Hand-over after the visit to the panel and wall-plate customer.

They sell patch panels and wall plates to installers and need a Category 6 keystone jack to go with them. It ends a fixed four-pair cable in an RJ45 socket that clips into the plate. They expect one million a year. It is a middle-priced product, bought by the hundred, so cost matters but must not cost us the category rating.

**What it fits**
- Panel opening 14.7 x 19.3 mm, rim 1.6 mm thick, openings at 18 mm pitch. The jack goes in from behind. One finger must free it, with less than 30 N.
- RJ45 plugs to IEC 60603-7, 750 matings.
- Solid wire, 23 to 24 AWG (copper 0.51 to 0.57 mm), insulation 0.9 to 1.05 mm, jacket up to 6 mm. The cable must run straight back to the panel's tie bar.
- Installers carry a 110 punch-down tool and nothing else. They must be able to move a cable to a new jack on site, and read the wire colours where they work.

**Limits**
- No more than 35 mm long and 25 mm high over everything; 9 g at most.
- A latched plug must stand a pull of 75 N. A pull of 50 N that reaches the jack through the wires must not part it or draw it from the panel.
- Category 6 to TIA-568, up to 250 MHz, unshielded.
- Power over Ethernet up to 90 W at 57 V, 0.48 A a conductor.
- Indoors and dry, -10 to 60 °C. Moulded plastics rated V-0.

**Our side**
We are a connector maker, with our own moulding, stamping and board assembly. We have no press for moulding plastic round loose metal parts. Assembly stations only push in straight lines, so nothing should need threading or turning into place.

**Design reasoning**

**Eight wires within 35 mm**

The plug and its contacts take the first 13 mm of the length, so the wires must end behind them. A 110 tool needs about 3.2 mm between slots. Eight slots in one row would start at 16.3 mm, run 7 x 3.2 = 22.4 mm and need 3.4 mm of wall: 42 mm in all. Two rows of four, with a wider gap in the middle, end at 31 mm.

The tool could strike along the plug's axis or at a right angle to it. Along the axis, a cable that runs straight back stands in the tool's way. I therefore punch from the side, with the cable lying between the rows. Laying it outside the cover instead would add 6 mm to a stack of about 22 mm and break the 25 mm limit.

The width follows: a 6.5 mm cable way, two tower rows of 3.65 mm with 0.25 mm beside the cable, and two skirts of 1.25 mm with 0.1 mm of play make 17.0 mm. That suits the 18 mm pitch. A solid block of 31 x 17 x 19 mm would weigh about 12 g in plastic, so the larger pieces are cored, with most walls near 1.2 mm.

**Cancelling the plug's crosstalk**

The plug splits pair 3-6 around pair 4-5, and at 250 MHz that coupling has to be cancelled inside the jack. The cheap layout is one stamped strip from plug to wire, with the strips crossed. But two strips 0.5 mm deep, facing each other for 10 mm across 0.4 mm of plastic, give only about 0.3 pF, and I estimate a need of about 1.4 pF between some lines. On a circuit board with 0.2 mm of laminate between layers, 1.4 pF takes about 7 mm² of copper. The 0.8 mm FR4 board has roughly 310 mm², so it wins. Four layers are to carry crossed pairs and two stages of capacitor plates; their copper is not drawn yet.

The board lies flat above the terminals, with a narrow tongue reaching into the nose. Contact tails in one row at 1.02 mm pitch, in 0.9 mm holes, would leave 0.12 mm between holes. I stagger them in two rows 2.1 mm apart, which gives four short and four long contacts.

**A spring that fits above the plug**

A contact arm swings about 10 degrees between rest and the highest plug. A straight spring 7 mm long in 0.5 mm strip would strain by 0.5 x 0.175 / 7 = 1.25%, while phosphor bronze at 700 MPa yields near 0.64%. Strip of half the thickness would survive, but with an eighth of the stiffness it would press with only about 0.5 N.

So each contact runs forward from the board, rises, turns through a wide loop and slopes back over the plug at 24 degrees. That gives about 19 mm of free spring. The loop is 4.0 mm high outside and sits between the plug's ceiling and the nose's roof, about 4.2 mm apart. The strip is 0.48 mm wide, and 0.62 mm round the loop, where it bends most; neighbours there stay 0.40 mm apart. I estimate 1.1 N on the lowest plug, and 2.3 N with 650 MPa on the highest, still to be tested.

With no moulding round metal, the contacts are pressed into grooves 0.06 mm too narrow in a bracket of glass-filled PBT, which bears soldering. The bracket's comb, 2.3 mm behind the plug's stops, keeps the tips apart. The loop is formed 3 degrees open, so that the tips rest on the comb under load and lie level.

**Gripping the wires**

Each terminal is a 0.46 mm phosphor bronze blade with a 0.4 mm slot, which copper of 0.51 to 0.57 mm must force open. The tines are 3.6 mm long from wire to root. The thickest copper spreads each by 0.085 mm, and 1.5 x 0.9 x 0.085 / 3.6² = 0.9% is past the bronze's 0.64%, so the tines must be made longer or slimmer. The shoulders pass the punching force to the board, and the housing bears the board on a rib and a rail, each 0.7 to 0.8 mm from the terminal's centre line.

Ribs 0.75 mm apart pinch the insulation on both sides of each terminal. The cap's stuffers hold the wire down 0.9 mm above the slot's floor. The cap pulls off by hand on two ramped hooks and fits either way round.

**Holding on to the panel**

A fixed lug 1.4 mm high hooks over one edge of the opening, and a latch snaps behind the other. The latch's hooks must dip 1.2 mm to pass. Rooted at the collar's rear face, the latch would be 4.6 mm long and strain by about 8.5%. I root it 10.7 mm behind the hooks: 1.5 x 1.0 x 1.2 / 10.7² = 1.6% at 1.0 mm thick, bearable for a part clipped in a few times. A finger 3 mm behind the shoulder bends it more sharply, 20 x 5.9 x 0.5 / 2,500 = 2.4%, so repeated release is to be tested. The force is 3 x 2,500 x 1.0 x 1.2 / 10.7³, about 7 N. The nose lies 2.1 mm under the latch's tip and stops it from being bent much further.

**Making it and putting it together**

The housing is PC-ABS, moulded along the plug's axis, with slides for the latch and the side barbs. The towers need a mould that opens at a right angle to that, and the board has to get in, so they belong to a second piece, the IDC block, in tougher PC. The cap is PC-ABS in a plain two-plate mould, with its hooks formed through windows in the roof. A million sets a year pay for these moulds and for progressive dies for contacts and terminals, plated with gold or tin. The labels are die-cut PET film, one flat on each side, since a single one would have to be wiped round two corners. We buy resin, strip, plating, bare boards, labels and solder.

1. Press the contacts into the bracket, with a tool that lifts their tips into the comb.
2. Press the board onto the bracket's pegs, over the tails.
3. Press in the terminals and solder all sixteen tails.
4. Lower the block over the terminals.
5. Slide this unit into the housing from behind until the block snaps over the barbs.
6. Test the wiring, press a label on each side and press on the cap.

**Check against the brief**

- Size: met. 31.0 mm long (limit 35) and 21.9 mm high (limit 25) over lug and hooks; 17.2 mm wide over the labels, which leaves 0.8 mm between jacks.
- Mass: met, 7 g of the 9 g allowed.
- Panel: met. The nose is 14.5 mm wide in an opening of 14.7 mm, and the latch springs from 19.6 mm to the opening's 19.3 mm, with 1.8 mm between catches and shoulder for the 1.6 mm rim.
- Release under 30 N: not shown. At the hooks it takes 7 N, but a finger behind the panel presses nearer the root: 3 mm behind the shoulder, the same kind of sum gives about 34 N for a latch 1.2 mm thick, 4 N too much. At 1.0 mm it gives 34 x (1.0 / 1.2)³ = 20 N. With the finger 4 mm behind the shoulder the sum is already near 30 N, and at 5 mm about 42 N, so the latch needs a raised pad near the shoulder and the release must be tried by hand; the 50 N pull must be tried on the thin latch too. The seated latch stays bent by about 0.3 mm, so its creep at 60 °C is to be tested.
- Cable and wires: met for size, but not for the tines' strain. The 6.5 mm way guides the jacket without clamping it, so the cable must be tied to the bar. Insulation of 0.9 mm is only touched by the stuffers; the pinch ribs hold it.
- Moving a cable on site: to be tested. The 110 tool is the only one they need to carry, provided that the cap's hooks let go to a pull by hand, and I have not worked out that force. The latch lies under the jack during punching, and in a bare hand a slip of the tool can cut the palm. An instruction sheet in each box, still to be written, must therefore have the jack laid on a firm surface, never held in the palm. That presses the latch towards its stop on the nose, so it must be tried after eight punches.
- Wire colours: met. Each label is 7.2 mm high and prints two rows of 3.6 mm, one for wiring A and one for B, with a colour beside each slot. From the nose back, the right side (seen from behind, latch up) reads green, white-green, blue, white-blue for A and orange, white-orange, blue, white-blue for B. The left reads brown, white-brown, orange, white-orange for A and brown, white-brown, green, white-green for B.
- 75 N on the plug: to be tested. Its latch bears on about 2.4 mm², which is 31 MPa in a plastic that yields near 50.
- 50 N through the wires: to be tested. The two barbs see 21 MPa together, or 42 MPa if one takes it all.
- Category 6: missed until the board's copper is worked out, with the run of each crossed pair and the area of each plate. I aim for about 1 dB of margin, and a tenth more or less capacitance would use it up. First boards must be measured and perhaps trimmed.
- RJ45 plugs: met for size, with the standard's cavity of 11.9 x 6.82 mm. The 750 matings are to be tested, with 1.27 µm of gold where the plug wipes.
- Power: at about 20 mΩ a path, 8 x 0.48² x 0.02 = 0.04 W, which is harmless. Joint resistance is to be tested, and so is the insulation at 57 V, with contacts 0.40 mm apart.
- V-0: specified for the resins of all four moulded pieces; their ratings must still be checked at the thinnest walls.
- Use from -10 to 60 °C: to be tested, above all on the latch and the press fits.
- No moulding round metal: met. Straight pushes: missed in one step, since a tool must lift the contacts' tips as they go in. A fixed ramp in the station must raise the tips during the one push, which has to be tried.
- Cost: not costed. The four-layer board is the price of the rating, and the whole jack must be costed before release.

The board's copper, the tines, the latch's pad, the instruction sheet, the costing and the tests above hold up the jack's release for production. So does the ramp, since the bracket's comb must change if it fails.

design.py (build123d, millimetres) builds the pieces and their assembly, and ends with product, the parts list, where each made piece names the folder of its shop programs. Its other words: bodies: what moves as one, the first standing still; joins: how the copies of a body hold; joints: a tree, each at 0 in the pose drawn; after: joints that move first; holds_by: the pair that keeps a setting, or hand, or load; flexible: thin and springy; stops: copies that meet at the end of a range; order: each copy with the way it comes from, and how far; show: about six seconds of the product at work; stands: false if it is held, hung or bolted down; mounted: what a wall, door or bench holds; comes_out: pulls right out; part_of: the larger machine; limbs: a latch, tab or flap that bends as part of its piece; yearly: how many are made in a year; spec: the ratings, loads, sizes and flows of such a product; tools: tool points with their payload.

FILE: design.py
"""Category 6 keystone jack, unshielded, with 90 degree punch-down terminals.

x runs back from the plug face and z up from the cap's outer face; the housing, block and cap are symmetric about y = 0.
"""
from math import cos, radians, sin, tan

from build123d import *


LENGTH, WIDTH, HEIGHT = 31.0, 17.0, 19.0
DRAFT, PLAY, END_PLAY, EDGE, CRUSH = 0.5, 0.1, 0.15, 0.3, 0.03
SIDES, CUT = (1, -1), Mode.SUBTRACT

# Keystone face 14.5 x 16 for an opening of 14.7 x 19.3: nose, shoulder, fixed lug and panel latch
NOSE_L, NOSE_W, NOSE_H, CATCH_X = 10.0, 14.5, 16.15, 8.2
NOSE_Z = -0.1
LUG_W, LUG_H, LUG_L, LUG_LAND = 11.0, 1.4, 2.5, 0.9
STAND = LUG_H - NOSE_Z
LATCH_W, LATCH_TIP, LATCH_ROOT, LATCH_KNEE, LATCH_FOOT = 12.0, 5.1, 18.9, 19.3, 22.0
LATCH_Z, LATCH_T, LATCH_RISE, HOOK_H = 19.5, 1.0, 2, 0.9
UNDER_RISE, TIP_T = 0.5, 0.3  # the ramp starts low enough to swing in under the panel's edge
RECESS, RELIEF_W = 0.2, 12.4
RECESS_W, DIMPLE = (3.9, 6.0), (6.8, 1.6)

# RJ45 jack, IEC 60603-7
PLUG_W, PLUG_H, PLUG_CEILING = 11.9, 6.82, 10.8
KEY_W, KEY_H, TAB_W, TAB_H = 6.3, 8.43, 4.06, 1.35
PLUG_CATCH, PLUG_STOP, STOP_H, PLUG_DEPTH, PITCH = 2.4, 8.7, 1.2, 11.0, 1.02
PLUG_FLOOR, KEY_Z = PLUG_CEILING - PLUG_H, PLUG_CEILING - KEY_H
PIN_Y = {pin: (4.5 - pin) * PITCH for pin in range(1, 9)}

# Collar, plate and the snap between housing and block
COLLAR_X, DECK_Z, SCALLOP_R, SCALLOP_Z = 12.8, 8.7, 3.5, 5.9
BEVEL_W, BEVEL_H, BEVEL_R = 1.1, 2.1, 4
PLATE_Z, PLATE_T, HUMP_X = 17.5, 1.3, (26.0, 27.6)
FLANGE_W, FLANGE_T, FLANGE_GAP = 15.2, 0.5, (12.2, 14.5)
PLATE_W, PLATE_END = NOSE_W, 29.7
SNAP_X, SNAP_Z, BARB, ARM_X, ARM_Y = 11.7, (11.2, 14.5), 0.5, 14.8, 6.7
FRONT_WALL, LEDGE_Z, ROOF_Z, TENON_Z = 1.1, 11.8, 15.1, 16.5
RIB_Y, RIB_LAND, RAIL_Y, RAIL_LAND = (3.95, 5.2), (4.25, 4.75), (5.7, 7.2), (6.1, 7.2)
TRAY_Z, SPINE_X, SPINE_Y = 10.0, 13.7, 4.65
LIP_X, OPENING_W, OPENING_Z = 1.9, 10.1, 6.8

# Board and contact bracket
BOARD_Z, BOARD_T, BOARD_W, BOARD_X = 13.5, 0.8, 14.1, (6.4, 29.7)
TONGUE_W, BRACKET_END, TAIL_HOLE, TAIL_OUT, PEG_D, PEG_CRUSH = 11.7, 13.1, 0.9, 0.4, 1.0, 0.2
GUIDE_W, GUIDE_DEPTH, COMB_X, COMB_Z, COMB_LEAN = 0.58, 0.85, PLUG_DEPTH, (7.85, 10.6), 16
PEGS, CRUSH_X, STAND_OFF, FLOOR_T = [(12.2, s * 4.75) for s in SIDES], (8.0, 12.0), 0.4, 0.85
BOARD_TOP = BOARD_Z + BOARD_T
MORTISE_Z = (BOARD_TOP - PLAY, TENON_Z + PLAY)
BRACKET_Z = LEDGE_Z + END_PLAY - PLAY  # the underside of its edges
SNAP_WINDOW = (SNAP_X - PLAY, COLLAR_X), (SNAP_Z[0] - PLAY, SNAP_Z[1] + PLAY)

# Spring contacts: tail, leg, rise, crown, loop, land, knee and arm; from crown to land, where it bends most, the strip is wider.
# 1.1 N on the lowest plug; 2.3 N and 650 MPa under the highest, in strip that yields at 700
STRIP_T, STRIP_W, SPRING_W, BEND_R, TAIL_R = 0.5, 0.48, 0.62, 1.5, 1.0
TAIL_X, LEG_Z, LOOP_X, LOOP_Z = {"short": 9.1, "long": 11.2}, 12.6, 3.25, 12.85
RISE, CROWN, LOOP, LAND, KNEE, PRELOAD = 55, 0.5, 178, 1.2, 22, 3
MID_R = BEND_R + STRIP_T / 2
RISE_L = (LOOP_Z - LEG_Z + MID_R * (2 * cos(radians(RISE)) - 1)) / sin(radians(RISE))
LEG_X = LOOP_X + CROWN + 2 * MID_R * sin(radians(RISE)) + RISE_L * cos(radians(RISE))
KIND = {pin: "short" if pin % 2 else "long" for pin in PIN_Y}
TAIL_AT = {pin: (TAIL_X[KIND[pin]], y) for pin, y in PIN_Y.items()}

# 110 punch-down terminals for 23 to 24 AWG, and their towers
SLOT_X, SLOT_W = (16.3, 19.5, 24.4, 27.6), 1.2
PINCH_W, PINCH_L, PINCH_Y, PINCH_Z = 0.75, 0.4, (3.75, 6.85), 5.2  # ribs that grip insulation of 0.9 to 1.05
IDC_T, IDC_W, IDC_FOOT, IDC_SLOT, IDC_TAIL, IDC_HOLE = 0.46, 2.2, 2.7, 0.4, 0.98, 1.0
IDC_Y, IDC_TIP, IDC_MOUTH, IDC_ROOT = 5.4, 5.7, 1.2, 11.8
TOWER_Y, TOWER_Z, PEAK_Z, CABLE_D, CABLE_Z, WALL = (3.5, 7.15), 3.0, (2.4, 4.2), 6.5, 7.65, 1.1
IDC_AT = {pin: (x, s * IDC_Y) for s, row in zip(SIDES, ((2, 1, 4, 5), (8, 7, 6, 3))) for pin, x in zip(row, SLOT_X)}

# Cap and label
CAP_X, SKIRT_Y, SKIRT_Z, TAB_STEP = 12.9, 7.25, 7.5, 0.15
NOTCH_W, WINDOW_W, EDGE_NOTCH = 1.5, 2.0, 0.7
CAP_ROOF, CAP_HOOK, CAP_HOOK_Z, CLAMP_Y, CLAMP_Z, OVAL = 1.5, 0.5, 6.9, 3.5, 5.0, (12.0, 9.0)
STUFFER_T, STUFFER_Y, WIRE_D = 1.1, (4.0, 5.1), 0.9
CAP_MID = (CAP_X + LENGTH) / 2
WINDOW_X = (CAP_MID - WINDOW_W / 2, CAP_MID + WINDOW_W / 2)
LABEL_X, LABEL_Z, LABEL_T = (11.1, 30.5), (9.6, 16.8), 0.1

UNDER = [(COLLAR_X, ROOF_Z), (LATCH_ROOT + 1, ROOF_Z + PLAY), (LATCH_ROOT + 2, PLATE_Z - PLATE_T - PLAY), (HUMP_X[0] + 0.5, PLATE_Z - PLATE_T),
         (HUMP_X[1] + 0.5, HEIGHT - PLATE_T - PLAY), (PLATE_END, HEIGHT - PLATE_T)]  # the plate's underside
BACK = [(HUMP_X[1], HEIGHT, 2), (HUMP_X[0], PLATE_Z, 2), (NOSE_L, PLATE_Z, 0.4)]  # top line of plate and block


def outline(plane, points):
    """A sketch through the points; a third number rounds that corner."""
    with BuildSketch(plane) as sketch:
        with BuildLine():
            FilletPolyline([p[:2] for p in points], radius=[p[2] if len(p) > 2 else 0 for p in points], close=True)
        make_face()
    return sketch.sketch


def rect(u0, u1, v0, v1, r=0):
    return [(u0, v0, r), (u1, v0, r), (u1, v1, r), (u0, v1, r)]


def band(width, v0, v1, r=0):
    return rect(-width / 2, width / 2, v0, v1, r)


def patch(u, v, du, dv, r=0):
    return rect(u - du / 2, u + du / 2, v - dv / 2, v + dv / 2, r)


def mirrored(half):
    return half + [(-p[0], *p[1:]) for p in reversed(half)]


def prism(plane, points, depth, taper, mode):
    """An outline extruded from the plane; a positive taper narrows it on the way."""
    with BuildPart() as body:
        extrude(outline(plane, points), depth, dir=plane.z_dir)
        if taper:
            draft(body.faces() - body.faces().filter_by(plane), plane, taper if depth > 0 else -taper)
    return body.part if mode == Mode.PRIVATE else add(body.part, mode=mode)


def along_x(x0, x1, yz, taper=0, mode=Mode.ADD):
    return prism(Plane.YZ.offset(x0), yz, x1 - x0, taper, mode)


def along_y(y0, y1, xz, taper=0, mode=Mode.ADD):
    return prism(Plane.XZ.offset(-y0), xz, y0 - y1, taper, mode)


def along_z(z0, z1, xy, taper=0, mode=Mode.ADD):
    return prism(Plane.XY.offset(z0), xy, z1 - z0, taper, mode)


def blend(z0, xy0, z1, xy1, mode=Mode.ADD):
    return loft([outline(Plane.XY.offset(z0), xy0), outline(Plane.XY.offset(z1), xy1)], ruled=True, mode=mode)


def cable_way(x0, x1):
    with Locations(((x0 + x1) / 2, 0, CABLE_Z)):
        Cylinder(CABLE_D / 2, x1 - x0, rotation=(0, 90, 0), mode=CUT)


def lean(depth, angle=DRAFT):
    return depth * tan(radians(angle))


def latch_top(x):
    return LATCH_Z - lean(x - CATCH_X, LATCH_RISE)


def latch_under(x):
    return latch_top(LATCH_ROOT) - LATCH_T + lean(LATCH_ROOT - x, UNDER_RISE)


def panel_latch():
    half, tip_z, peak = LATCH_W / 2, latch_under(LATCH_TIP), LATCH_Z + HOOK_H
    with BuildPart() as latch:
        along_y(-half, half, [(LATCH_TIP, tip_z), (LATCH_TIP, tip_z + TIP_T, 0.4), (CATCH_X - EDGE, peak, 0.4), (CATCH_X, peak), (CATCH_X, LATCH_Z),
                              (LATCH_KNEE, latch_top(LATCH_KNEE), 4), (LATCH_FOOT, PLATE_Z), (LATCH_FOOT, NOSE_H),
                              (LATCH_ROOT, NOSE_H), (LATCH_ROOT, latch_under(LATCH_ROOT), 0.4)])
        chamfer([e for e in latch.edges() if abs(e.center().Y) > half - PLAY and e.center().X > CATCH_X + 1 and e.center().Z > latch_under(e.center().X) + EDGE], EDGE)
        along_z(NOSE_H, peak, [(LATCH_TIP, -half, 2), (LATCH_FOOT, -half), (LATCH_FOOT, half), (LATCH_TIP, half, 2)], mode=Mode.INTERSECT)
        # a tapered recess, which also parts the ramp into two hooks
        floor = Plane((CATCH_X, 0, LATCH_Z - RECESS), x_dir=(0, 1, 0), z_dir=(lean(1, LATCH_RISE), 0, 1))
        prism(floor, mirrored([(RECESS_W[0] / 2, CATCH_X - LATCH_TIP), (RECESS_W[1] / 2, CATCH_X - LATCH_FOOT)]), RECESS + HOOK_H + PLAY, -45, CUT)
    return latch.part


def rear_cores():
    """What is cored out of the nose from behind: the room behind the catches, the board's pocket, the lane of the tails, the opening for the contacts."""
    flat_roof = along_z(0, BOARD_TOP, rect(0, LENGTH, -WIDTH, WIDTH), mode=Mode.PRIVATE)  # the board lies on it, so it has no draft
    return [along_x(COLLAR_X, PLUG_CATCH, band(PLUG_W, KEY_Z - TAB_H + PLAY / 2, KEY_Z + 0.2), DRAFT, Mode.PRIVATE),
            along_x(FRONT_WALL, COLLAR_X, band(PLUG_W, LEDGE_Z, ROOF_Z), -DRAFT, Mode.PRIVATE) & flat_roof,
            along_x(COLLAR_X, FRONT_WALL, mirrored([(RIB_LAND[0], BOARD_Z), (RIB_LAND[0], BOARD_TOP), (RIB_Y[0], ROOF_Z)]), DRAFT, Mode.PRIVATE),
            along_z(OPENING_Z, BOARD_Z, [(x, y) for y, x in mirrored([(OPENING_W / 2, FRONT_WALL), (OPENING_W / 2 + lean(COLLAR_X - FRONT_WALL, 3), COLLAR_X)])], mode=Mode.PRIVATE)]


def scalloped_collar():
    with BuildPart() as collar:
        along_y(-WIDTH / 2, WIDTH / 2, rect(NOSE_L, LENGTH, -1, HEIGHT))
        with Locations((CATCH_X, 0, SCALLOP_Z)):
            Cylinder(SCALLOP_R, WIDTH, rotation=(90, 0, 0), mode=CUT)
        fillet([e for f in collar.faces().filter_by(Axis.Y) for e in f.edges()], EDGE)
        along_x(NOSE_L, COLLAR_X, band(NOSE_W, NOSE_Z, DECK_Z))
        along_x(NOSE_L, COLLAR_X, mirrored([(WIDTH / 2 - BEVEL_W, NOSE_Z), (WIDTH / 2, BEVEL_H, BEVEL_R), (WIDTH / 2, DECK_Z)]), mode=Mode.INTERSECT)
    return collar.part


def make_housing():
    slack, side = lean(CATCH_X), PLATE_W / 2
    with BuildPart() as housing:
        # a rib and a rail bear the board on both sides of each row of terminals; the rails end in tenons
        for s in SIDES:
            for lands, roots, end in ((RIB_LAND, RIB_Y, SLOT_X[-1] + IDC_FOOT / 2), (RAIL_LAND, RAIL_Y, LENGTH - PLAY)):
                inner, outer = ([(s * land, BOARD_Z), (s * land, BOARD_TOP), (s * y, ROOF_Z), (s * y, HEIGHT)] for land, y in zip(lands, roots))
                along_x(COLLAR_X, end, inner + outer[::-1], DRAFT)
        along_y(-side, side, [(NOSE_L, BOARD_TOP), (LENGTH, BOARD_TOP), (LENGTH, TENON_Z - 0.4), (LENGTH - 0.4, TENON_Z), (PLATE_END, TENON_Z), (PLATE_END, HEIGHT), *BACK], mode=Mode.INTERSECT)
        # plate, flange, collar and nose; the flange has a gap and the nose a dimple on each side
        along_y(-side, side, [(NOSE_L, DECK_Z), (COLLAR_X, DECK_Z), *UNDER, (PLATE_END, HEIGHT), *BACK])
        along_y(-FLANGE_W / 2, FLANGE_W / 2, [(NOSE_L, DECK_Z), (NOSE_L + FLANGE_T, DECK_Z), (NOSE_L + FLANGE_T, PLATE_Z), BACK[-1]])
        add(scalloped_collar())
        along_x(NOSE_L, 0, band(NOSE_W, NOSE_Z, NOSE_H, 0.4), DRAFT)
        fillet(housing.faces().sort_by(Axis.X)[0].edges(), 0.2)
        for s in SIDES:
            along_x(NOSE_L, NOSE_L + FLANGE_T, rect(s * side, s * WIDTH, *FLANGE_GAP), mode=CUT)
            # barb for the block, near the line of a pull on the cable
            along_z(*SNAP_Z, [(SNAP_X, s * side), (SNAP_X, s * (side + BARB)), (SNAP_X + 0.2, s * (side + BARB)), (COLLAR_X, s * side)])
            with Locations((DIMPLE[0], s * (NOSE_W / 2 + 0.85), DIMPLE[1])):
                Sphere(1, mode=CUT)
        # panel latch over its relief, and the fixed lug
        along_x(NOSE_L, LATCH_ROOT, band(RELIEF_W, NOSE_H, HEIGHT), DRAFT, CUT)
        add(panel_latch())
        blend(PLAY, rect(CATCH_X - LUG_L, CATCH_X, -LUG_W / 2, LUG_W / 2), NOSE_Z - LUG_H, rect(CATCH_X - LUG_LAND, CATCH_X, LUG_H - LUG_W / 2, LUG_W / 2 - LUG_H))
        # rooms behind the face, the rear wall's window, and the lip that shields the contacts' loops
        add(rear_cores(), mode=CUT)
        along_x(COLLAR_X, PLUG_DEPTH, band(KEY_W, KEY_Z, PLUG_FLOOR), mode=CUT)
        along_y(-PLUG_W / 2, PLUG_W / 2, [(FRONT_WALL, PLUG_CEILING), (LIP_X, PLUG_CEILING), (LIP_X, PLUG_CEILING + 0.2), (FRONT_WALL, LEDGE_Z - PLAY)])
        # plug cavity with its two stops, and the stepped keyway
        along_x(0, PLUG_STOP, band(PLUG_W + 2 * slack, PLUG_FLOOR - slack, PLUG_CEILING + slack), DRAFT, CUT)
        along_x(0, PLUG_DEPTH, band(PLUG_W + 2 * slack, PLUG_FLOOR + STOP_H, PLUG_CEILING + slack), DRAFT, CUT)
        along_x(0, PLUG_DEPTH, band(KEY_W + 2 * slack, KEY_Z, PLUG_CEILING), DRAFT, CUT)
        along_x(0, PLUG_CATCH, band(TAB_W, KEY_Z - TAB_H, PLUG_FLOOR), mode=CUT)
    return housing.part


def terminal_pocket(x, y, mode):
    """A funnel from the tray's floor, which leaves the tines room to spread."""
    return blend(TRAY_Z, patch(x, y, IDC_W + 0.45, 1.3), IDC_TIP - 0.3, patch(x, y, IDC_W + 0.3, IDC_T + 0.2), mode)


def pinch_rib(x, y, s):
    """A rib with a lead-in, on one side of the wire slot at x."""
    crest, root = x + s * PINCH_W / 2, x + s * (SLOT_W / 2 + PLAY)
    return along_y(y - PINCH_L / 2, y + PINCH_L / 2, [(root, DECK_Z), (crest, DECK_Z), (crest + s * lean(DECK_Z - PINCH_Z), PINCH_Z), (root, PEAK_Z[1])], mode=Mode.PRIVATE)


def make_block():
    inner, front, rear = PLATE_W / 2 + PLAY, CAP_X + EDGE, PLATE_END + END_PLAY
    starts, ends = [front, *(x + SLOT_W / 2 for x in SLOT_X)], [*(x - SLOT_W / 2 for x in SLOT_X), LENGTH - EDGE]
    with BuildPart() as block:
        # tray: deck, side walls that reach forward as snap arms, rear wall
        along_y(-WIDTH / 2, WIDTH / 2, [(NOSE_L, DECK_Z, 0.5), (LENGTH, DECK_Z, 0.4), (LENGTH, HEIGHT, 0.4), *BACK])
        fillet([e for f in block.faces().filter_by(Axis.Y) for e in f.edges()], EDGE)
        along_z(DECK_Z, HEIGHT, rect(0, COLLAR_X, -inner, inner), -DRAFT, CUT)
        along_z(DECK_Z, HEIGHT, rect(0, NOSE_L + FLANGE_T + PLAY, -FLANGE_W / 2 - PLAY, FLANGE_W / 2 + PLAY), -DRAFT, CUT)
        upper = inner + lean(TRAY_Z - DECK_Z)
        along_z(TRAY_Z, HEIGHT, rect(0, rear - lean(HEIGHT - TRAY_Z) / 2, -upper, upper), -DRAFT, CUT)
        # a cored spine over the cable trough shuts the board in; the deck ahead of it makes room for the comb
        along_z(DECK_Z, TRAY_Z, rect(0, SPINE_X, -OPENING_W / 2, OPENING_W / 2), mode=CUT)
        along_z(TRAY_Z, BOARD_Z - PLAY, rect(SPINE_X, rear + PLAY, -SPINE_Y, SPINE_Y), DRAFT)
        along_z(BOARD_Z, CABLE_Z + CABLE_D / 2 + WALL, rect(SPINE_X + WALL, rear - 0.5, WALL - SPINE_Y, SPINE_Y - WALL, 0.5), 2, CUT)
        cable_way(SPINE_X + WALL, LENGTH)
        for s in SIDES:
            y0, y1 = s * TOWER_Y[0], s * TOWER_Y[1]
            # window for the housing's barb, under a label, and mortise for its tenon
            along_y(s * NOSE_W / 2, s * WIDTH, rect(*SNAP_WINDOW[0], *SNAP_WINDOW[1]), mode=CUT)
            along_x(PLATE_END, LENGTH, rect(s * RAIL_Y[0], s * RAIL_Y[1], *MORTISE_Z), mode=CUT)
            # a slit in the deck lengthens the snap arm
            along_z(DECK_Z, TRAY_Z, rect(0, ARM_X, s * ARM_Y, s * inner), -DRAFT, CUT)
            # five towers; the second and fourth are pointed, to part a pair
            for k, (x0, x1) in enumerate(zip(starts, ends)):
                eaves, top, slope = (PEAK_Z[1], PEAK_Z[0], 27) if k % 2 else (TOWER_Z + EDGE, TOWER_Z, 45)
                step = lean(DECK_Z - eaves)
                along_z(DECK_Z, eaves, rect(x0, x1, y0, y1), DRAFT)
                along_z(eaves, top, rect(x0 + step, x1 - step, y0 + s * step, y1 - s * step), slope)
            # seat for the cap's hook
            root = s * (SKIRT_Y - CAP_HOOK - 0.05)
            along_x(WINDOW_X[0] - PLAY, WINDOW_X[1] + PLAY, [(s * SKIRT_Y, CAP_HOOK_Z - 0.6), (root, CAP_HOOK_Z), (root, DECK_Z), (s * SKIRT_Y, DECK_Z)], mode=CUT)
        add([pinch_rib(x, row * y, s) for x in SLOT_X for row in SIDES for y in PINCH_Y for s in SIDES])
        for x, y in IDC_AT.values():
            terminal_pocket(x, y, CUT)
    return block.part


def cap_window(s):
    """The room from the roof to a hook's ramp; its sides lean 3 degrees."""
    section = [(s * (SKIRT_Y - 1.2), 0), (s * (SKIRT_Y + 0.15), 0), (s * (SKIRT_Y + 0.05), CAP_HOOK_Z - 0.6), (s * (SKIRT_Y - CAP_HOOK), CAP_HOOK_Z)]
    return along_x(*WINDOW_X, section, mode=Mode.PRIVATE) & along_z(0, DECK_Z, rect(*WINDOW_X, -WIDTH, WIDTH), 3, Mode.PRIVATE)

def make_cap():
    half = WIDTH / 2
    with BuildPart() as cap:
        # roof and two skirts, which seat on the block's deck
        along_z(DECK_Z, 0, rect(CAP_X, LENGTH, -half, half, EDGE), DRAFT)
        along_x(CAP_X, LENGTH, mirrored([(half - BEVEL_W, 0), (half, BEVEL_H, BEVEL_R), (half, SKIRT_Z), (half - TAB_STEP, SKIRT_Z), (half - TAB_STEP, DECK_Z)]), mode=Mode.INTERSECT)
        along_z(CAP_ROOF, DECK_Z, rect(0, 2 * LENGTH, -SKIRT_Y, SKIRT_Y), -DRAFT, CUT)
        # wire notches part the skirts' edges into tabs; the middle one is shorter
        for x in SLOT_X:
            along_y(-half, half, [(x - NOTCH_W / 2, DECK_Z), (x - EDGE, SKIRT_Z, 0.3), (x + EDGE, SKIRT_Z, 0.3), (x + NOTCH_W / 2, DECK_Z)], mode=CUT)
        along_y(-half, half, rect(SLOT_X[1], SLOT_X[2], DECK_Z - 0.5, DECK_Z), mode=CUT)
        # box between the tower rows, with the cable arch; the cable's way runs right through, so that the cap fits either way round
        along_z(CAP_ROOF, CLAMP_Z, rect(CAP_X + PLAY, LENGTH - PLAY, -CLAMP_Y, CLAMP_Y), DRAFT)
        along_z(CAP_ROOF, CABLE_Z - WALL, rect(LENGTH - PLAY - WALL, LENGTH - PLAY, -CLAMP_Y, CLAMP_Y), DRAFT)
        along_z(CAP_ROOF, CABLE_Z, rect(CAP_X + PLAY + WALL, LENGTH - PLAY - WALL, WALL - CLAMP_Y, CLAMP_Y - WALL), -DRAFT, CUT)
        cable_way(CAP_X, LENGTH)
        for s in SIDES:
            # a web from the box carries a stuffer in each wire slot, which clamps the wire on the deck between pinch rib and terminal
            for x in SLOT_X:
                for y, tip in ((CLAMP_Y - PLAY, PEAK_Z[1]), (STUFFER_Y[0], DECK_Z - WIRE_D)):
                    along_z(CAP_ROOF, tip, rect(x - STUFFER_T / 2, x + STUFFER_T / 2, s * y, s * STUFFER_Y[1]), DRAFT)
            # hook with a ramp each way, moulded through a window that notches the roof's edge
            tip, root = s * (SKIRT_Y - CAP_HOOK), s * (SKIRT_Y + PLAY)
            along_x(WINDOW_X[0] + 0.4, WINDOW_X[1] - 0.4, [(root, CAP_ROOF), (tip, CAP_HOOK_Z), (tip, CAP_HOOK_Z + EDGE), (root, DECK_Z - 0.5)])
            add(cap_window(s), mode=CUT)
            along_z(0, EDGE_NOTCH, rect(*WINDOW_X, s * SKIRT_Y, s * half), mode=CUT)
        # grip grooves
        for x in SLOT_X:
            along_y(-half, half, [(x - 0.35, 0), (x, 0.35, 0.2), (x + 0.35, 0)], mode=CUT)
        # two slots and the oval recess in the outer face
        with BuildSketch():
            with Locations((CAP_X + 1.5, 0), (LENGTH - 1.5, 0)):
                SlotOverall(8, 0.7, rotation=90)
        extrude(amount=0.25, mode=CUT)
        with BuildSketch():
            with Locations((CAP_MID, 0)):
                Ellipse(OVAL[0] / 2, OVAL[1] / 2)
        extrude(amount=0.4, mode=CUT)
    return cap.part


def comb_face(z):
    """The comb leans as the contacts' tips swing."""
    return COMB_X + lean(z - COMB_Z[0], COMB_LEAN)


def make_bracket():
    seat, half, foot, top = LEG_Z - STRIP_T / 2, TONGUE_W / 2, OPENING_Z + 0.2, BOARD_Z - STAND_OFF
    front, under, comb = LEG_X - EDGE, seat - FLOOR_T, OPENING_W / 2 - 0.2
    crush_ribs = [point for x in CRUSH_X for point in ((half, x - 0.5), (PLUG_W / 2 + lean(x - FRONT_WALL) + CRUSH, x), (half, x + 0.5))]
    with BuildPart() as bracket:
        along_z(BRACKET_Z, BOARD_Z, [(x, y) for y, x in mirrored([(half - 0.5, front), (half, front + 0.5), *crush_ribs, (half, BRACKET_END)])], DRAFT)
        along_z(BRACKET_Z, foot, rect(front, BRACKET_END, -comb, comb), DRAFT)
        along_y(-WIDTH, WIDTH, [(0, under + PLAY), (comb_face(under), under), (COMB_X, COMB_Z[0]), (COMB_X, 0), (0, 0)], mode=CUT)
        for pin, y in PIN_Y.items():
            # the leg is pressed into a tight groove, up to its end; the tip rides in a groove of the comb
            along_z(seat, BOARD_Z, rect(0, TAIL_AT[pin][0] + PLAY, y - STRIP_W / 2 + CRUSH, y + STRIP_W / 2 - CRUSH), mode=CUT)
            along_y(y - GUIDE_W / 2, y + GUIDE_W / 2, [(COMB_X, COMB_Z[0]), *[(comb_face(z) + GUIDE_DEPTH, z) for z in COMB_Z], (COMB_X, COMB_Z[1])], mode=CUT)
        # the plate stands off the solder pads
        along_z(top, BOARD_Z, rect(0, TAIL_X["long"] + 0.8, -RIB_LAND[0], RIB_LAND[0]), mode=CUT)
        # square pegs, whose corners crush in the board's round holes
        with BuildSketch(Plane.XY.offset(BOARD_Z)):
            with Locations(*PEGS):
                RegularPolygon((PEG_D + PEG_CRUSH) / 2, 4, rotation=45)
        extrude(amount=BOARD_T - PLAY)
        chamfer(bracket.edges().group_by(Axis.Z)[-1], 0.15)
    return bracket.part


def make_board():
    neck = COLLAR_X + END_PLAY
    with BuildPart() as board:
        along_z(0, BOARD_T, [(x, y, 0.5) for y, x in mirrored([(TONGUE_W / 2, BOARD_X[0]), (TONGUE_W / 2, neck), (BOARD_W / 2, neck), (BOARD_W / 2, BOARD_X[1])])])
        for diameter, places in ((TAIL_HOLE, TAIL_AT.values()), (IDC_HOLE, IDC_AT.values()), (PEG_D, PEGS)):
            with Locations(*places):
                Hole(diameter / 2)
    return board.part


def contact_run(kind):
    """The straights of a contact from its tail to its tip, and the bends between them as turn and inner radius."""
    slope, land = radians(180 - LOOP + KNEE), radians(180 - LOOP)
    knee_z = LOOP_Z - MID_R * (2 * cos(land) - cos(slope)) - LAND * sin(land)
    arm, corner = (knee_z - STRIP_T / 2 * cos(slope) - COMB_Z[0]) / sin(slope), TAIL_R + STRIP_T / 2
    return ([BOARD_TOP + TAIL_OUT - LEG_Z - corner, TAIL_X[kind] - corner - LEG_X, RISE_L, CROWN, LAND, arm],
            [(-90, TAIL_R), *[(turn, BEND_R) for turn in (-RISE, RISE, LOOP, -KNEE)]])


def make_contact(kind):
    straights, bends = contact_run(kind)
    x, z = TAIL_X[kind], BOARD_TOP + TAIL_OUT
    with BuildLine():
        run = [Line((x, z), (x, z - straights[0]))]
        for (turn, radius), length in zip(bends, straights[1:]):
            arc = JernArc(run[-1] @ 1, run[-1] % 1, radius + STRIP_T / 2, turn)
            run += [arc, PolarLine(arc @ 1, length, direction=arc % 1)]
    with BuildPart() as contact:
        for edges, width in ((run, STRIP_W), (run[5:-2], SPRING_W)):
            with BuildSketch(Plane.XZ):
                trace(edges, line_width=STRIP_T)
            extrude(amount=width / 2, both=True)
        chamfer(contact.edges().filter_by(Axis.X).filter_by(lambda e: e.center().X > LEG_X).group_by(Axis.Z)[-1], PLAY)
    return contact.part


def terminal_outline():
    """Half of the blade, from the slot's root round the V mouth and the widening tine to the tail, whose corners bite into the plated hole; the shoulders lie at 0."""
    slot, tip, flare = IDC_SLOT / 2, IDC_TIP - BOARD_Z, TRAY_Z - PLAY - BOARD_Z
    return [(slot, IDC_ROOT - BOARD_Z, 0.19), (slot, tip + IDC_MOUTH), (IDC_W / 2 - 0.4, tip), (IDC_W / 2, tip, 0.25), (IDC_W / 2, flare, 2),
            (IDC_FOOT / 2, flare + 1, 1), (IDC_FOOT / 2, 0, 0.25), (IDC_TAIL / 2, 0), (IDC_TAIL / 2, BOARD_T - PLAY), (IDC_T / 2 + PLAY, BOARD_T + TAIL_OUT, 0.25)]


def make_terminal():
    with BuildPart() as terminal:
        along_y(-IDC_T / 2, IDC_T / 2, mirrored(terminal_outline()))
    return terminal.part


def make_label():
    """A flat label for either side; only the print differs."""
    with BuildPart() as label:
        along_y(0, LABEL_T, rect(*LABEL_X, *LABEL_Z))
    return label.part


if __name__ == "__main__":
    up, label, short, long, terminal = Pos(0, 0, STAND), make_label(), make_contact("short"), make_contact("long"), make_terminal()
    assembly = Compound(children=[
        up * make_housing(),  # Housing-1
        up * make_block(),  # IDC block-1
        up * make_cap(),  # Cap-1
        up * Pos(0, WIDTH / 2, 0) * label,  # Label-1
        up * Pos(0, -WIDTH / 2 - LABEL_T, 0) * label,  # Label-2
        up * make_bracket(),  # Contact bracket-1
        up * Pos(0, 0, BOARD_Z) * make_board(),  # Board-1
        *[up * Pos(0, y, 0) * short for pin, y in PIN_Y.items() if KIND[pin] == "short"],  # Short contact
        *[up * Pos(0, y, 0) * long for pin, y in PIN_Y.items() if KIND[pin] == "long"],  # Long contact
        *[up * Pos(*IDC_AT[pin], BOARD_Z) * terminal for pin in PIN_Y],  # IDC terminal
    ])

YELLOW = "#ffc800 plastic"
CONTACTS = [f"{KIND[pin].title()} contact-{(pin + 1) // 2}" for pin in PIN_Y]
TERMINALS = [f"IDC terminal-{pin}" for pin in PIN_Y]
SKIRTS, SKIRT_IN = {"far skirt": 1, "near skirt": -1}, SKIRT_Y - 2 * CAP_HOOK
SPREAD, LATCH_SWING, LIFT = 5, 8.85, 7.5  # degrees: skirts over the towers, latch down to the nose, contacts under the highest plug
product = {
    "name": "Cat6 keystone jack",
    "yearly": 1000000,
    "part_of": "patch panel or wall plate",
    "stands": False,
    "mounted": ["Housing-1"],
    "pieces": {
        "Housing": {"folder": "housing", "material": "PC-ABS V0", "finish": YELLOW},
        "IDC block": {"folder": "block", "material": "PC V0", "finish": "black plastic"},
        "Cap": {"folder": "cap", "material": "PC-ABS V0", "finish": YELLOW},
        "Label": {"folder": "label", "material": "PET", "finish": "white plastic"},
        "Contact bracket": {"folder": "bracket", "material": "PBT-GF30 V0", "finish": "black plastic"},
        "Board": {"folder": "board", "material": "FR4", "finish": "green plastic"},
        # spring-temper C5210 strip; thick gold only where the plug wipes
        "Short contact": {"folder": "short_contact", "material": "phosphor bronze", "finish": "gold", "flexible": True},
        "Long contact": {"folder": "long_contact", "material": "phosphor bronze", "finish": "gold", "flexible": True},
        "IDC terminal": {"folder": "terminal", "material": "phosphor bronze", "finish": "tin"},
    },
    "bodies": {"jack": ["Housing-1"], "cap": ["Cap-1"]},
    "joins": [["IDC block-1", "Housing-1", "snap"], ["Contact bracket-1", "Board-1", "press"], ["Label-1", "IDC block-1", "glue"], ["Label-2", "IDC block-1", "glue"],
              *[[copy, "Board-1", "solder"] for copy in CONTACTS + TERMINALS]],
    # the hooks of both skirts hold the cap, and their ramps spread the skirts when it is pulled or pressed
    "joints": [{"name": "cap", "type": "slide", "on": "jack", "moves": "cap", "at": [CAP_MID, 0, STAND], "axis": [0, 0, -1], "range": [0, 12],
                "after": dict.fromkeys(SKIRTS, SPREAD), "comes_out": True, "holds_by": ["near skirt", "IDC block-1"]}],
    "limbs": [{"name": "latch", "of": "Housing-1", "box": [[LATCH_TIP - 1, -LATCH_W / 2 - PLAY, PLATE_Z + PLAY], [LATCH_ROOT, LATCH_W / 2 + PLAY, HEIGHT + 2]],
               "at": [LATCH_ROOT, 0, latch_under(LATCH_ROOT) + LATCH_T / 2], "axis": [0, -1, 0], "range": [0, LATCH_SWING]},
              *[{"name": name, "of": "Cap-1", "box": [[CAP_X - 1, min(s * SKIRT_IN, s * WIDTH), CAP_ROOF + PLAY], [LENGTH + 1, max(s * SKIRT_IN, s * WIDTH), DECK_Z]],
                 "at": [CAP_MID, s * (SKIRT_Y + WIDTH / 2) / 2, CAP_ROOF + PLAY], "axis": [-s, 0, 0], "range": [0, SPREAD]} for name, s in SKIRTS.items()],
              # a contact bends all along its back leg, loop and arm, not about one point
              *[{"name": f"contact {pin}", "of": copy, "box": [[0, -PITCH, OPENING_Z], [COLLAR_X, PITCH, LEG_Z - STRIP_T]],
                 "at": [LOOP_X - MID_R, 0, LEG_Z - STRIP_T], "axis": [0, -1, 0], "range": [0, LIFT]} for pin, copy in zip(PIN_Y, CONTACTS)]],
    "stops": [{"joint": "latch", "at": LATCH_SWING, "between": ["latch", "Housing-1"]}],
    "order": [{"put": ["Housing-1"]},
              {"group": "insert", "steps": [{"put": ["Contact bracket-1"]},
                                            {"put": CONTACTS, "from": [-1, 0, 0], "travel": 14},
                                            {"put": ["Board-1"], "from": [0, 0, 1], "travel": 5},
                                            {"put": TERMINALS, "from": [0, 0, -1], "travel": 5},
                                            {"put": ["IDC block-1"], "from": [0, 0, -1], "travel": 16}]},
              {"put": ["@insert"], "from": [1, 0, 0], "travel": 32},
              {"put": ["Label-1"], "from": [0, 1, 0], "travel": 5},
              {"put": ["Label-2"], "from": [0, -1, 0], "travel": 5},
              {"put": ["Cap-1"], "from": [0, 0, -1], "travel": 12}],
    "show": [{"move": dict.fromkeys(SKIRTS, SPREAD), "seconds": 0.3}, {"move": {"cap": 12}, "seconds": 1.3},
             {"move": {"cap": 0}, "seconds": 1.3}, {"move": dict.fromkeys(SKIRTS, 0), "seconds": 0.2},
             {"move": {"latch": LATCH_SWING}, "seconds": 1}, {"move": {"latch": 0}, "seconds": 0.4},
             {"move": {f"contact {pin}": LIFT for pin in PIN_Y}, "seconds": 0.9}, {"move": {f"contact {pin}": 0 for pin in PIN_Y}, "seconds": 0.6}],
    "spec": {"size": [31, 17, None], "grams": 7, "volts": 57, "watts": 0.04, "celsius": [-10, 60],
             "mates": [["Housing-1", "RJ45 jack"], ["Housing-1", "keystone jack"]],
             # a finger frees it, and wiring the new jack takes a 110 tool; it tilts over its lug before it comes out
             "swap": {"pull": [1, 0, 0], "grip": "IDC block-1", "release": "latch", "tools": True},
             "loads": [{"on": "Housing-1", "newtons": 75, "way": [-1, 0, 0], "at": [PLUG_CATCH, (TAB_W + KEY_W) / 4, STAND + KEY_Z - TAB_H / 2]},  # pull on a latched plug
                       {"on": "IDC block-1", "newtons": 50, "way": [1, 0, 0], "at": [CAP_MID, IDC_Y, STAND + DECK_Z]}],  # pull on the cable
             "amps": {copy: 0.48 for copy in CONTACTS + TERMINALS}},
}
